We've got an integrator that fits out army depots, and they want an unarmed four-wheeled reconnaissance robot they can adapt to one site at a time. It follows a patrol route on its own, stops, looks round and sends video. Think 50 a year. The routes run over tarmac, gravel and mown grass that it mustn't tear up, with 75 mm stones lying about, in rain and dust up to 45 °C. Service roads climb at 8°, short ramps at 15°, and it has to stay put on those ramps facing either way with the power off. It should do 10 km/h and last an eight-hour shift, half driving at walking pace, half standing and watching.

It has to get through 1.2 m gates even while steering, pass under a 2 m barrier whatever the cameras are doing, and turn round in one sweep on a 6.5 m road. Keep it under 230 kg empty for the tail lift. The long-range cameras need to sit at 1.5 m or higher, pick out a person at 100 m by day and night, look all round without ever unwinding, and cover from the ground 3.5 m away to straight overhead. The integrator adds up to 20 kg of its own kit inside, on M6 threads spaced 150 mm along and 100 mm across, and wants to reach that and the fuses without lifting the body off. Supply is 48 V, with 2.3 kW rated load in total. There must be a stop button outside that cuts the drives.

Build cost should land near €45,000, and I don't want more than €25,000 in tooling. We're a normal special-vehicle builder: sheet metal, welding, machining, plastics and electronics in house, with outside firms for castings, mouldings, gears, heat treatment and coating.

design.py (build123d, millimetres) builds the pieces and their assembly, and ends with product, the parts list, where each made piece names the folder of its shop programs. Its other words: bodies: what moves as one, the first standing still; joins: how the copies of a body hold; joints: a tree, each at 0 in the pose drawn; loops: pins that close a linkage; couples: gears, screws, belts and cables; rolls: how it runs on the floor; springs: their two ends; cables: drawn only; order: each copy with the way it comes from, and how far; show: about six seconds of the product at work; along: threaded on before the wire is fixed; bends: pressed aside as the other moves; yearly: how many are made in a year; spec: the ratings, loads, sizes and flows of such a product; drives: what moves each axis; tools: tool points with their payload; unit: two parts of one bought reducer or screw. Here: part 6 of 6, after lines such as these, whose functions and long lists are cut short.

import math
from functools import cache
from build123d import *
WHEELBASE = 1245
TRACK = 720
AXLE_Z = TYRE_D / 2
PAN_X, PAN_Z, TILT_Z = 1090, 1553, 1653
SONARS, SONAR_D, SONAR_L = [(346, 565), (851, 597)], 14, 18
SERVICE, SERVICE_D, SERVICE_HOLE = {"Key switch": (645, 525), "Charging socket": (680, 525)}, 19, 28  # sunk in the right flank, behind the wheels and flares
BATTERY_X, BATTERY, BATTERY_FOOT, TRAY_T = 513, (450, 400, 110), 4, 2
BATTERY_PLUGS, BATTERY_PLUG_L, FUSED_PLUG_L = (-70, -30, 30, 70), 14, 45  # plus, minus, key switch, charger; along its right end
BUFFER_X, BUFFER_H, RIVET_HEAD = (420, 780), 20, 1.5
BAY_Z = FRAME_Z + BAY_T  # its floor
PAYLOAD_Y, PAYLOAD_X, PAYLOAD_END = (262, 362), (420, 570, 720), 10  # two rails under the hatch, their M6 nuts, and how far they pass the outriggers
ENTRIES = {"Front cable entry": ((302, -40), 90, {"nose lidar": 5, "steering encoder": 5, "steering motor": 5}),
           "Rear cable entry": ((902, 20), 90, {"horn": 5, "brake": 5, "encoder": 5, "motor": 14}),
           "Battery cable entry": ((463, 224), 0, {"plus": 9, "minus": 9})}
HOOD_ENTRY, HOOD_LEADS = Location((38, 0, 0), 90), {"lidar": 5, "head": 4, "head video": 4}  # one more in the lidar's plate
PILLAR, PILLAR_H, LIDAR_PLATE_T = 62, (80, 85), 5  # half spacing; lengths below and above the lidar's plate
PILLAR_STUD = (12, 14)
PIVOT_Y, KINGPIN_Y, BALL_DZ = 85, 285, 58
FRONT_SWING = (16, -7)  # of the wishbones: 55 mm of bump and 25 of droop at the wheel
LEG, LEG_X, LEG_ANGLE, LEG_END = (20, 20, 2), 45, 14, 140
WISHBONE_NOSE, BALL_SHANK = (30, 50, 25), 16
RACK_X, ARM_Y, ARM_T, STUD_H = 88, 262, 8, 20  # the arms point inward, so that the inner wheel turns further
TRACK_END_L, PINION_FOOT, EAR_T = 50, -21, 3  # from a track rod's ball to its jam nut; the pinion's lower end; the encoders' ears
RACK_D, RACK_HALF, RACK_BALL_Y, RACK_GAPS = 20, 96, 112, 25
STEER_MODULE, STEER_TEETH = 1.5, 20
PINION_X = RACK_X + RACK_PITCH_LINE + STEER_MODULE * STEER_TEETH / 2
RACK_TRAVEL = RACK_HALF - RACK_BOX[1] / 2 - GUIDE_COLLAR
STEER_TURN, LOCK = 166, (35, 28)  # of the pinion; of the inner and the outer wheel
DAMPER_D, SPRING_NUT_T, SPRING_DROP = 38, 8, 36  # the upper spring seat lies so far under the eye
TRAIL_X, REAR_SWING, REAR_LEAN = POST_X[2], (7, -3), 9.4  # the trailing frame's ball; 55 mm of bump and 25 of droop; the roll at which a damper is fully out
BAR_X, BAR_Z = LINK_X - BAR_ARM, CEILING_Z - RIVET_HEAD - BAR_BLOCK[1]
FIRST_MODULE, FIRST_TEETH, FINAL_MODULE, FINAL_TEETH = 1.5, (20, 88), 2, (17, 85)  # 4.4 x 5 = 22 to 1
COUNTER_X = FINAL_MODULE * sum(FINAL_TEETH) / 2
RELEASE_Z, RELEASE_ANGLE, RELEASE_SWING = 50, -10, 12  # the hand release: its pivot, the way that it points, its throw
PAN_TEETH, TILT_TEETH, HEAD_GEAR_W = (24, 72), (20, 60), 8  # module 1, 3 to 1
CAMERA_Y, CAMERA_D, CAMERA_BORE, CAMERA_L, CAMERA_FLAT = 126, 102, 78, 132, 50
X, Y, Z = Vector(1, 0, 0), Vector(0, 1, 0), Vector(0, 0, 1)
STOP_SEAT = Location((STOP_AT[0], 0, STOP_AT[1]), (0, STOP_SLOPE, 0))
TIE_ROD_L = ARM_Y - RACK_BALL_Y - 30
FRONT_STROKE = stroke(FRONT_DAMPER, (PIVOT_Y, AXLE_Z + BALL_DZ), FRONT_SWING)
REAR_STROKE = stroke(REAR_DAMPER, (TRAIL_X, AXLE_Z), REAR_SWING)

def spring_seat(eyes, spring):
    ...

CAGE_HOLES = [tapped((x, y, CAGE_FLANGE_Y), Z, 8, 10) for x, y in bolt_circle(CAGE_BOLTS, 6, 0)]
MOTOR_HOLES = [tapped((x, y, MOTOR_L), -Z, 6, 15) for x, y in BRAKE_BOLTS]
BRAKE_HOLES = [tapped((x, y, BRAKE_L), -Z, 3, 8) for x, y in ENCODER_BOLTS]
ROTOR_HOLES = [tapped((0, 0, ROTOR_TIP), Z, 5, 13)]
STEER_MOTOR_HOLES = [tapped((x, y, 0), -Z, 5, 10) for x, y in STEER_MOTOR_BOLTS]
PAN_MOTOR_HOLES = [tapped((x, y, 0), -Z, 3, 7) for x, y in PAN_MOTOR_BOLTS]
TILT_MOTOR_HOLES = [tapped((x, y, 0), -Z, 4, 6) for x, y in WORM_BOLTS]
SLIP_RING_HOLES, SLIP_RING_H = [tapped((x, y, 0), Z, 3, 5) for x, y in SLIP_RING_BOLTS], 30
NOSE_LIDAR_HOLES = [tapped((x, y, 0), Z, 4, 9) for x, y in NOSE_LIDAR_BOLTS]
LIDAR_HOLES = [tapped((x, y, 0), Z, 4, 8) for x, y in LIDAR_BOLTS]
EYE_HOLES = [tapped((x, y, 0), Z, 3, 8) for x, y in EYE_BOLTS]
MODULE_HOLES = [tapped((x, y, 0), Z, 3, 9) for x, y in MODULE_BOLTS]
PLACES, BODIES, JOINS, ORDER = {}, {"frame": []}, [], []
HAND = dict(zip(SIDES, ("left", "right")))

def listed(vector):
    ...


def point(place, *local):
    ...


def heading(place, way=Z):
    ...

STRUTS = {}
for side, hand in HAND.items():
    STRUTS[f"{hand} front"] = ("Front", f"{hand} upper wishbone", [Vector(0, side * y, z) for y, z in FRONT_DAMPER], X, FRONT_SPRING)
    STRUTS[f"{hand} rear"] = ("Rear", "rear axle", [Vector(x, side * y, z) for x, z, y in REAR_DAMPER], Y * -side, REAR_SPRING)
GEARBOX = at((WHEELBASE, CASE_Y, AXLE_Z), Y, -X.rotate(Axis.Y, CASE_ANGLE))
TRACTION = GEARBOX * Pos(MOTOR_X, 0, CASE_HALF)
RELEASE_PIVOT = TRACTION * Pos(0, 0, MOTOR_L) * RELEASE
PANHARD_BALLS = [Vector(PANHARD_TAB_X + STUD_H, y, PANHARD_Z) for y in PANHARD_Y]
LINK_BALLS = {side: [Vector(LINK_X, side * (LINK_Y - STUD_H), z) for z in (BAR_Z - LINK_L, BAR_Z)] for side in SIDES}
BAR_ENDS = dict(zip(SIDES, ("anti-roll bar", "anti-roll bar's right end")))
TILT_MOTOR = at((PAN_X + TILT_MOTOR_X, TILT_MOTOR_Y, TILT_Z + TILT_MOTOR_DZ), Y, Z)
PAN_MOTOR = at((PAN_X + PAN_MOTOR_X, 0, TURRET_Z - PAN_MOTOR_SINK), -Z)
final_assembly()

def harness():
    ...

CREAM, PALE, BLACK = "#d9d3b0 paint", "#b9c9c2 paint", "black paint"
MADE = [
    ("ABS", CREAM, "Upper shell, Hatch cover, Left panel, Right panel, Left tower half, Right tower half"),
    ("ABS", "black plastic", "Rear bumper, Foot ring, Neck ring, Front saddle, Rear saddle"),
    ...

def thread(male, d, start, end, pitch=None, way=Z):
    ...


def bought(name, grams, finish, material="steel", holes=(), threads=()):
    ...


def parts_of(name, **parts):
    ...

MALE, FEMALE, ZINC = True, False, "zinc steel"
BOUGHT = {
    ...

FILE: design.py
    "Oil plug": bought("screw plug DIN908 M10x1, steel, hexagon socket 5", 7, ZINC, threads=[thread(MALE, 10, 0, -8, 1)]),
    "Pinion washer": bought("large or penny washer M5, 20 x 1.2, zinc steel", 3, ZINC),
    "Hub washer": bought("small washer ISO 7092 17 x 28 x 2.5, 300 HV", 7.6, ZINC),
    "Shim ring": bought("shim ring 20 x 28 x 2, steel, DIN 988", 5, "steel"),
    "Bore circlip": {**bought("bore circlip DIN 472 52 x 2, groove 55 x 2.15", 9, "blackened steel", "spring steel"), "flexible": True},
    "Pan circlip": {**bought("shaft circlip DIN 471 25 x 1.2, groove 23.9 x 1.3", 2, "blackened steel", "spring steel"), "flexible": True},
    "Tilt circlip": {**bought("shaft circlip DIN 471 20 x 1.2, groove 19 x 1.3", 1.5, "blackened steel", "spring steel"), "flexible": True},
    "Steering key": bought("parallel key DIN6885 A 4 x 4 x 16, steel C45", 2, "steel"),
    "Motor key": bought("parallel key DIN6885 A 5 x 5 x 14, steel C45", 2.5, "steel"),
    "Brake key": bought("parallel key DIN6885 A 6 x 6 x 20, steel C45", 5.3, "steel"),
    "Countershaft key": bought("parallel key DIN6885 A 6 x 6 x 25, steel C45", 7, "steel"),
    "Hub key": bought("parallel key DIN6885 A 6 x 6 x 32, steel C45", 9, "steel"),
    "Pivot bush": bought("flanged plain bush 15 x 17 x 17, flange 23, plastic", 1.5, "dark grey plastic", "PA6"),
    "Pinion bush": bought("flanged plain bush 10 x 12 x 10, flange 18, plastic", 1, "dark grey plastic", "PA6"),
    "Oil seal": bought("rotary shaft seal 22 x 35 x 7, type A, nbr", 9, "black rubber", "rubber NBR"),
    **{name: bought(f"split cable entry frame with slit grommets {' + '.join(map(str, leads.values()))}, sealed, with strain relief", 20 + 10 * len(leads), "black plastic", "PA6")
       for name, (*_, leads) in {**ENTRIES, "Hood cable entry": [HOOD_LEADS]}.items()},
    **{f"{end} bay seal": bought("edge seal with adhesive channel and 8 mm bulb, for sheet 1.5, 1.1 m", 70, "black rubber", "rubber EPDM") for end in ("Front", "Rear")},
    "Hatch tape": bought("self-adhesive closed-cell foam tape 1.5 thick, 1.25 m", 3, "black rubber", "foam"),
    "Deck tape": bought("self-adhesive closed-cell foam tape 1.5 thick, 0.7 m", 1, "black rubber", "foam"),
    "Sound membrane": bought("self-adhesive water-repellent acoustic mesh, 12 across", 0.1, "black plastic", "PET"),
    "Pan seal": bought("springless rotary lip seal 130 x 138 x 4, greased", 8, "black rubber", "rubber NBR"),
    "Tilt seal": bought("springless rotary lip seal G 20 x 26 x 4, greased", 1.5, "black rubber", "rubber NBR"),
    "Tie mount": bought("self-adhesive tie mount 20 x 20 with its tie", 1.2, "black plastic", "PA6"),
    "Port grommet": bought("slit cable grommet 8 / 11 / 14, push-in", 0.4, "black rubber", "rubber"),
    "Rack boot": bought("steering rack bellows 32 / 10 x 118, stroke 90", 20, "black rubber", "rubber CR"),
    "Rubber buffer": bought("rubber buffer mount 20 x 20 M6, stud 18 mm and tapped hole", 18, "black rubber", "rubber", threads=[thread(MALE, 6, 0, -18), thread(FEMALE, 6, BUFFER_H, BUFFER_H - 7)]),
    "Board standoff": bought("brass board pillar M3 x 6, male-female", 1.5, "brass", "brass", threads=[thread(MALE, 3, 0, -6), thread(FEMALE, 3, 6, 0.5)]),
    **{f"{name} pillar": bought(f"male-female hexagon standoff M8 x {length} + {stud}, 13 across flats, stainless", 90, "stainless steel", "stainless steel 304", threads=[thread(MALE, 8, 0, -stud), thread(FEMALE, 8, length, length - 16)])
       for name, length, stud in zip(("Lower", "Upper"), PILLAR_H, PILLAR_STUD)},
    "Hub cap": bought("snap-in hub cap 40 mm", 8, "black plastic", "PP"),
    **parts_of("ball bearing 6006, 30 x 55 x 13", Inner_ring_6006=(40, "steel"), Outer_ring_6006=(75, "steel")),
    **parts_of("turf wheel 18x8.50-10, tubeless, on a steel rim 10 x 7, 4 holes on 90", Rim=(2900, BLACK), Tyre=(4100, "black rubber", "rubber")),
    **parts_of("suspension ball joint, shank M16, stud M12, sealed", Ball_joint=(150, ZINC, "steel", (), [thread(MALE, BALL_SHANK, -20, -56, way=Y)]),
               Ball_joint_stud=(68, "steel", "steel", (), [thread(MALE, 12, -22, -34)])),
    **parts_of("track rod end M10, female, sealed", Track_rod_end=(80, ZINC, "steel", (), [thread(FEMALE, 10, -TRACK_END_L, -24, way=Y)]),
               Track_rod_stud=(38, "steel", "steel", (), [thread(MALE, 10, -STUD_H - 5, -STUD_H - 22)])),
    **parts_of("axial tie rod with ball joint, M10", Rack_joint=(70, ZINC, "steel", (), [thread(MALE, 10, -16, -28)]), Tie_rod=(80, ZINC, "steel", (), [thread(MALE, 10, 75, TIE_ROD_L)])),
    **parts_of("lined spherical rod end, male M16, 23 kN, high-misalignment ball, bore 12", Rod_end=(132, ZINC, "steel", (), [thread(MALE, 16, -66, -26)]), Rod_end_ball=(78, "chrome")),
    **parts_of("oil damper, 260 between ball eyes, stroke 44, threaded body, with bump rubber and rebound buffer", Front_damper=(520, BLACK, "steel", (), [thread(MALE, DAMPER_D, 20, 125, 1.5)]),
               Front_damper_rod=(230, BLACK), Front_damper_ball=(30, "steel"), Front_bump_rubber=(13, "black rubber", "rubber")),
    **parts_of("oil damper, 296 between ball eyes, stroke 110, threaded body, with bump rubber and rebound buffer", Rear_damper=(540, BLACK, "steel", (), [thread(MALE, DAMPER_D, 20, 125, 1.5)]),
               Rear_damper_rod=(280, BLACK), Rear_damper_ball=(30, "steel"), Rear_bump_rubber=(26, "black rubber", "rubber")),
    **parts_of("anti-roll bar link, 280 between two sealed ball studs M10", Drop_link=(230, BLACK), Drop_link_stud=(38, ZINC, "steel", (), [thread(MALE, 10, -STUD_H - 5, -STUD_H - 22)])),
    "Spring nut": bought("coil-over preload ring M38x1.5", 30, "aluminium", "aluminium", threads=[thread(FEMALE, DAMPER_D, 0, SPRING_NUT_T, 1.5)]),
    **parts_of("bevel differential gearbox insert, 300 N m, 450 N m peak", Differential_cage=(1700, "steel", "steel", CAGE_HOLES), Left_side_gear=(140, "steel"), Right_side_gear=(220, "steel")),
    **parts_of("brushless motor 48 V, 2000 W, 3000 rpm, 6.4 N m, 12.8 N m peak, flanged, sealed, with a keyed rear shaft end", Traction_motor=(5500, BLACK, "aluminium", MOTOR_HOLES), Traction_rotor=(2280, "steel", "steel", ROTOR_HOLES)),
    **parts_of("spring-applied brake 16 N m, 24 V, bore 20, 128 x 57.4, with steel flange, dust ring and latching hand release", Brake=(3200, BLACK, "steel", BRAKE_HOLES),
               Brake_disc=(255, "dark grey paint"), Brake_dust_ring=(19, "black rubber", "rubber NBR"), Brake_lever=(105, ZINC)),
    **parts_of("planetary DC gear motor 24 V 55 W, 30 rpm, 10 N m, 56 across, keyed shaft, sealed", Steering_motor=(1700, BLACK, "steel", STEER_MOTOR_HOLES), Steering_motor_shaft=(35, "steel")),
    **parts_of("planetary DC gear motor 24 V 30 W, 60 rpm, 3 N m, 36 across, backlash 15 arcmin, with encoder", Pan_motor=(409, ZINC, "steel", PAN_MOTOR_HOLES), Pan_motor_shaft=(11, "steel")),
    **parts_of("DC worm gear motor 24 V 15 W, 30 rpm, 1.8 N m, self-locking, backlash 15 arcmin", Tilt_motor=(390, ZINC, "steel", TILT_MOTOR_HOLES), Tilt_motor_shaft=(19, "steel")),
    **parts_of("sealed bearingless absolute encoder with magnet ring, bore 8, 12 bit, 5 V", Motor_encoder=(50, "black plastic", "aluminium"), Motor_encoder_ring=(15, "steel")),
    "Steering encoder": bought("magnetic absolute encoder, 12 bit, 5 V, sealed", 30, "black plastic", "aluminium"),
    **parts_of("bearingless absolute encoder with magnet ring, bore 20, 16 bit, 5 V", Tilt_encoder=(20, "black plastic", "aluminium"), Tilt_encoder_ring=(14, "steel")),
    "Pan encoder": bought("read head of an absolute ring encoder, 17 bit, 5 V", 5, "black plastic", "aluminium"),
    "Pan encoder ring": bought("magnetic code ring 38 x 50 x 5", 30, "steel"),
    "Slip ring": bought("sealed capsule slip ring, 3 x 5 A and 6 signal rings, flanged", 25, "black plastic", "aluminium", SLIP_RING_HOLES),  # its rotor turns with the turret
    "Battery": bought("lithium-ion battery 46.8 V 80 Ah, with management and protection board, thermistors and key input", 26000, BLACK, threads=[
        {**thread(MALE, 20, 0, 0, 1), "from": [x, BATTERY[1] / 2 + 2, BATTERY[2] / 2], "to": [x, BATTERY[1] / 2 + BATTERY_PLUG_L, BATTERY[2] / 2]} for x in BATTERY_PLUGS[2:]]),
    **{name: bought(rating, grams, finish, "aluminium") for name, rating, grams, finish in (
        ("Router", "radio router with network switch and two aerials, 24 V 8 W", 400, "dark grey paint"),
        ("Computer", "fanless computer with video recorder and powered ports, 24 V 60 W", 2600, "aluminium"),
        ("Navigation unit", "satellite and inertial navigation unit with aerial, 24 V 2 W", 200, "white plastic"),
        ("Converter", "DC converter 48 V to 24 V, 360 W, current-limited", 800, "aluminium"),
        ("Fuse holder", "covered fuse block 58 V with 100 A, 10 A and 2 A fuses", 120, "black plastic"),
        ("Tower connector", "sealed bulkhead connector block, six keyed couplers", 180, "black plastic"),
        ("Contactor", "DC contactor 100 A, normally open, with auxiliary contact, coil 24 V 4 W", 430, "black plastic"),
        ("Precharge relay", "precharge module: relay 60 V 5 A and resistor 47 ohm, coil 24 V 1 W", 90, "black plastic"),
        ("Traction controller", "brushless motor controller 48 V, 50 A, 110 A peak, CAN, hardware enable", 1500, "aluminium"))},
    "Horn": bought("disc horn 24 V 36 W, 120 mm", 350, BLACK, threads=[thread(MALE, 8, 0, -14)]),
    "Nose lidar": bought("planar lidar 64 mm, 24 V 4 W, IP67", 300, "black plastic", "aluminium", NOSE_LIDAR_HOLES),
    **parts_of("16-line lidar 103 x 72, 24 V 8 W, IP67", Lidar=(800, "aluminium", "aluminium", LIDAR_HOLES), Lidar_window=(30, "black plastic", "PC")),
    "Fixed camera": bought("wide-angle network camera with microphone, 24 V 2 W", 70, "black plastic", "aluminium", EYE_HOLES),
    "Zoom camera": bought("30x zoom camera module with serial control, 24 V 5 W", 300, "black plastic", "aluminium", MODULE_HOLES),
    "Thermal camera": bought("thermal camera module 640 x 512 with serial control, 24 V 3 W", 300, "black plastic", "aluminium", MODULE_HOLES),
    "Glass pane": bought("coated glass window 66 x 3", 26, "clear", "glass"),
    "Germanium pane": bought("germanium window 66 x 3", 55, "#30343c paint", "glass"),
    "Sonar": bought("ultrasonic range sensor M14x1, 5 V bus", 10, "black plastic", "ABS", threads=[thread(MALE, SONAR_D, 0, -SONAR_L, 1)]),
    "Key switch": bought("key switch 19 mm, 48 V 1 A", 40, "black plastic", "zinc", threads=[thread(MALE, SERVICE_D, 0, -30, 1)]),
    "Charging socket": bought("charging socket 19 mm with cap, 60 V 20 A", 30, "black plastic", "zinc", threads=[thread(MALE, SERVICE_D, 0, -30, 1)]),
    **parts_of("latching emergency stop mushroom, M16, 2 NC contacts, 24 V 5 A", Stop_button=(10, "black plastic", "PA6", (), [thread(MALE, 16, -9.5, -0.5, 1)]),
               Stop_button_head=(6, "red plastic", "PA6"), Stop_button_nut=(1.5, "grey plastic", "PA6", (), [thread(FEMALE, 16, 0, 4, 1)])),
}


def joint(name, kind, on, moves, place, axis, limits=None, **more):
    return {"name": name, "type": kind, "on": on, "moves": moves, "at": listed(place), "axis": listed(axis), **({"range": limits} if limits else {}), **more}


def both_ways(limit):
    return [-limit, limit]


def ball_loop(first, second, place):
    return {"between": [first, second], "type": "ball", "at": listed(place), "axis": listed(Z)}

JOINTS = [
    joint("steering", "hinge", "frame", "steering pinion", (PINION_X, 0, AXLE_Z), Z, both_ways(STEER_TURN)),
    joint("rack", "slide", "frame", "rack", (RACK_X, 0, AXLE_Z), Y, both_ways(RACK_TRAVEL)),
    joint("rear axle", "ball", "frame", "rear axle", (TRAIL_X, 0, AXLE_Z), Y,  # yaw that the Panhard rod leaves, roll, bump
          {"tilt": both_ways(1.2), "lean": both_ways(REAR_LEAN), "turn": sorted(-angle for angle in REAR_SWING)}),
    joint("anti-roll bar", "hinge", "frame", BAR_ENDS[-1], (BAR_X, 0, BAR_Z), -Y, [-10.5, 24.7]),
    joint("bar twist", "hinge", BAR_ENDS[-1], BAR_ENDS[1], (BAR_X, 0, BAR_Z), -Y, both_ways(20), flexes="Anti-roll bar-1"),
    joint("brake release", "hinge", "rear axle", "brake lever", point(RELEASE_PIVOT), heading(RELEASE_PIVOT, Y), [0, RELEASE_SWING]),
    joint("panhard rod", "ball", "frame", "panhard rod", PANHARD_BALLS[1], X, both_ways(15)),
    joint("drive", "hinge", "rear axle", "differential", point(GEARBOX), Y),
    joint("countershaft", "hinge", "rear axle", "countershaft", point(GEARBOX, COUNTER_X, 0, 0), Y),
    joint("rotor", "hinge", "rear axle", "rotor", point(TRACTION), Y),
    joint("pan", "hinge", "frame", "turret", (PAN_X, 0, PAN_Z), Z),
    joint("pan pinion", "hinge", "turret", "pan pinion", point(PAN_MOTOR), Z),
    joint("tilt", "hinge", "turret", "cameras", (PAN_X, 0, TILT_Z), Y, [-30, 90]),
    joint("tilt pinion", "hinge", "turret", "tilt pinion", point(TILT_MOTOR), Y),
    joint("stop button", "slide", "frame", "stop button", point(STOP_SEAT), heading(STOP_SEAT, -Z), [0, 4]),
]
# Tie rods and damper eyes have no range of their own: their links swing them 22 degrees at most
LOOPS, SPRINGS = [ball_loop("panhard rod", "rear axle", PANHARD_BALLS[0])], []
for side, hand in HAND.items():
    lower, upper, knuckle, rod = (f"{hand} {link}" for link in ("lower wishbone", "upper wishbone", "knuckle", "tie rod"))
    JOINTS += [
        joint(lower, "hinge", "frame", lower, (0, side * PIVOT_Y, AXLE_Z - BALL_DZ), X * side, sorted(FRONT_SWING)),
        joint(upper, "hinge", "frame", upper, (0, side * PIVOT_Y, AXLE_Z + BALL_DZ), X * side, sorted(FRONT_SWING)),
        joint(f"{hand} kingpin", "ball", lower, knuckle, (0, side * KINGPIN_Y, AXLE_Z - BALL_DZ), Z,
              {"lean": sorted(side * angle for angle in FRONT_SWING), "turn": sorted((-side * LOCK[0], side * LOCK[1]))}),
        joint(rod, "ball", "rack", rod, (RACK_X, side * RACK_BALL_Y, AXLE_Z), Y),
        joint(f"{hand} front wheel", "hinge", knuckle, f"{hand} front wheel", (0, side * TRACK / 2, AXLE_Z), Y),
        joint(f"{hand} rear wheel", "hinge", "rear axle", f"{hand} rear wheel", (WHEELBASE, side * TRACK / 2, AXLE_Z), Y),
        joint(f"{hand} drop link", "ball", "rear axle", f"{hand} drop link", LINK_BALLS[side][0], Z, {"turn": both_ways(15)}),
    ]
    LOOPS += [ball_loop(upper, knuckle, (0, side * KINGPIN_Y, AXLE_Z + BALL_DZ)), ball_loop(rod, knuckle, (RACK_X, side * ARM_Y, AXLE_Z)),
              ball_loop(f"{hand} drop link", BAR_ENDS[side], LINK_BALLS[side][1])]
for name, (end, arm, (foot, top), pin, spring) in STRUTS.items():
    way = (top - foot).normalized()
    JOINTS += [joint(f"{name} damper", "hinge", arm, f"{name} damper", foot, pin) if end == "Front" else joint(f"{name} damper", "ball", arm, f"{name} damper", foot, way),
               joint(f"{name} piston", "slide", f"{name} damper", f"{name} piston", top, way, [round(travel, 1) for travel in (FRONT_STROKE if end == "Front" else REAR_STROKE)])]
    LOOPS.append({"between": [f"{name} piston", "frame"], "at": listed(top), "axis": listed(pin)} if end == "Front" else ball_loop(f"{name} piston", "frame", top))
    SPRINGS.append({"copy": f"{end} spring-{1 + (foot.Y > 0)}", "from": [f"{name} damper", listed(foot + way * spring_seat((foot, top), spring))], "to": [f"{name} piston", listed(top - way * SPRING_DROP)]})

product = {
    "name": "Four-wheeled reconnaissance robot",
    "yearly": 50,
    "pieces": {**{name: {"folder": name.lower().replace(" ", "_").replace("-", "_"), "material": material, "finish": finish} for material, finish, names in MADE for name in names.split(", ")}, **BOUGHT},
    "bodies": BODIES,
    "joins": JOINS,
    "joints": JOINTS,
    "loops": LOOPS,
    "springs": SPRINGS,
    "couples": [
        {"follows": "rack", "drive": "steering", "ratio": -math.radians(STEER_MODULE * STEER_TEETH / 2), "between": ["Rack-1", "Steering pinion-1"]},
        {"follows": "countershaft", "drive": "drive", "ratio": -FINAL_TEETH[1] / FINAL_TEETH[0], "between": ["Countershaft-1", "Final gear-1"]},
        {"follows": "rotor", "drive": "countershaft", "ratio": -FIRST_TEETH[1] / FIRST_TEETH[0], "between": ["Motor pinion-1", "First gear-1"]},
        *({"follows": f"{hand} rear wheel", "drive": "drive", "ratio": 1, "between": [f"{hand.title()} side gear-1", "Differential cage-1"], "unit": True} for hand in HAND.values()),  # in a bend the wheels differ, and only their mean follows the cage
        {"follows": "pan pinion", "drive": "pan", "ratio": PAN_TEETH[1] / PAN_TEETH[0], "between": ["Pan pinion-1", "Pan gear-1"]},
        {"follows": "tilt pinion", "drive": "tilt", "ratio": -TILT_TEETH[1] / TILT_TEETH[0], "between": ["Tilt pinion-1", "Tilt gear-1"]},
    ],
    "bends": [[f"{soft}-{k}", f"{piece}-{k}"] for k in (1, 2) for soft, piece in (("Rack boot", "Rack joint"), ("Rack boot", "Tie rod"), ("Front bump rubber", "Front damper"), ("Rear bump rubber", "Rear damper"))],
    "rolls": {"along": [-1, 0, 0], "driven_by": "left rear wheel",
              "wheels": [["left front wheel", "Tyre-1"], ["right front wheel", "Tyre-2"], ["left rear wheel", "Tyre-3"], ["right rear wheel", "Tyre-4"]]},
    "drives": [
        {"joint": "drive", "by": ["Traction motor-1", "Traction rotor-1"], "rated": 133, "peak": 267, "speed": 818, "brake": True},  # 22 to 1 at 95 %: 3.3 m/s
        {"joint": "steering", "by": ["Steering motor-1", "Steering motor shaft-1"], "rated": 10, "peak": 15, "speed": 180},  # 60 N m at the kingpins
        {"joint": "pan", "by": ["Pan motor-1", "Pan motor shaft-1"], "rated": 6, "peak": 9, "speed": 60},
        {"joint": "tilt", "by": ["Tilt motor-1", "Tilt motor shaft-1"], "rated": 5, "peak": 8, "speed": 40, "brake": True},  # the worm locks itself
    ],
    "tools": [{"on": "Payload rail-1", "at": [PAYLOAD_X[1], sum(PAYLOAD_Y) / 2, BAY_Z + 2 * RIVET_HEAD + LEG[1]], "payload_kg": 20},
              {"on": "Camera housing-1", "at": [PAN_X - CAMERA_L / 2, -CAMERA_Y, TILT_Z], "payload_kg": 1}],
    # Supply rails
    #   48 V, 50 A, 100 A peak: battery, 100 A fuse, contactor, traction controller; 16 mm2 leads. A 2 A fuse, a relay and 47 ohm charge the controller before the contactor closes
    #   Key switch (2 A) and charging socket (25 A): a fused plug each, on the battery itself
    #   24 V, 15 A: 10 A fuse on the 48 V side, converter, 2.5 mm2 lead, vehicle board; there four fuses: 5 A computer (which feeds router, navigation, lidars and fixed cameras),
    #     5 A stop circuit, 3.15 A head board (by the slip ring), 2 A horn
    #   5 V, 0.5 A: a regulator on each board, for its microcontroller, the encoders and the sonars
    # Traction motor and its absolute encoder, which commutates it: traction controller, 14 mm phase cable and 5 mm lead, with a slack loop down to the axle
    # Steering motor: bridge on the vehicle board; steering encoder, sonars and the contactor's auxiliary contact: its inputs
    # Brake, contactor coil, precharge relay and horn: low-side switches on the vehicle board
    # Stop button: one contact feeds contactor, precharge relay, the controller's enable, brake and steering bridge, the other the head's two bridges; the cameras stay on
    # Pan and tilt motors: two bridges on the head board; the encoders on both axes: its inputs; both cameras: supply, video and a serial line through the hollow tilt shaft
    # Fuses, board box and payload are reached through the hatch
    "cables": harness(),
    "order": ORDER,
    "show": [
        {"move": {"drive": -300}, "seconds": 1.6},
        {"move": {"steering": 150, "drive": -360}, "seconds": 0.8},
        {"move": {"steering": -150, "pan": 70, "tilt": -20}, "seconds": 1.3},
        {"move": {"steering": 0, "pan": -120, "tilt": 50}, "seconds": 1.5},
        {"move": {"pan": 0, "tilt": 0, "drive": 0}, "seconds": 1.6},
    ],
    "spec": {"grams": 180000, "volts": 48, "watts": 2300},
}
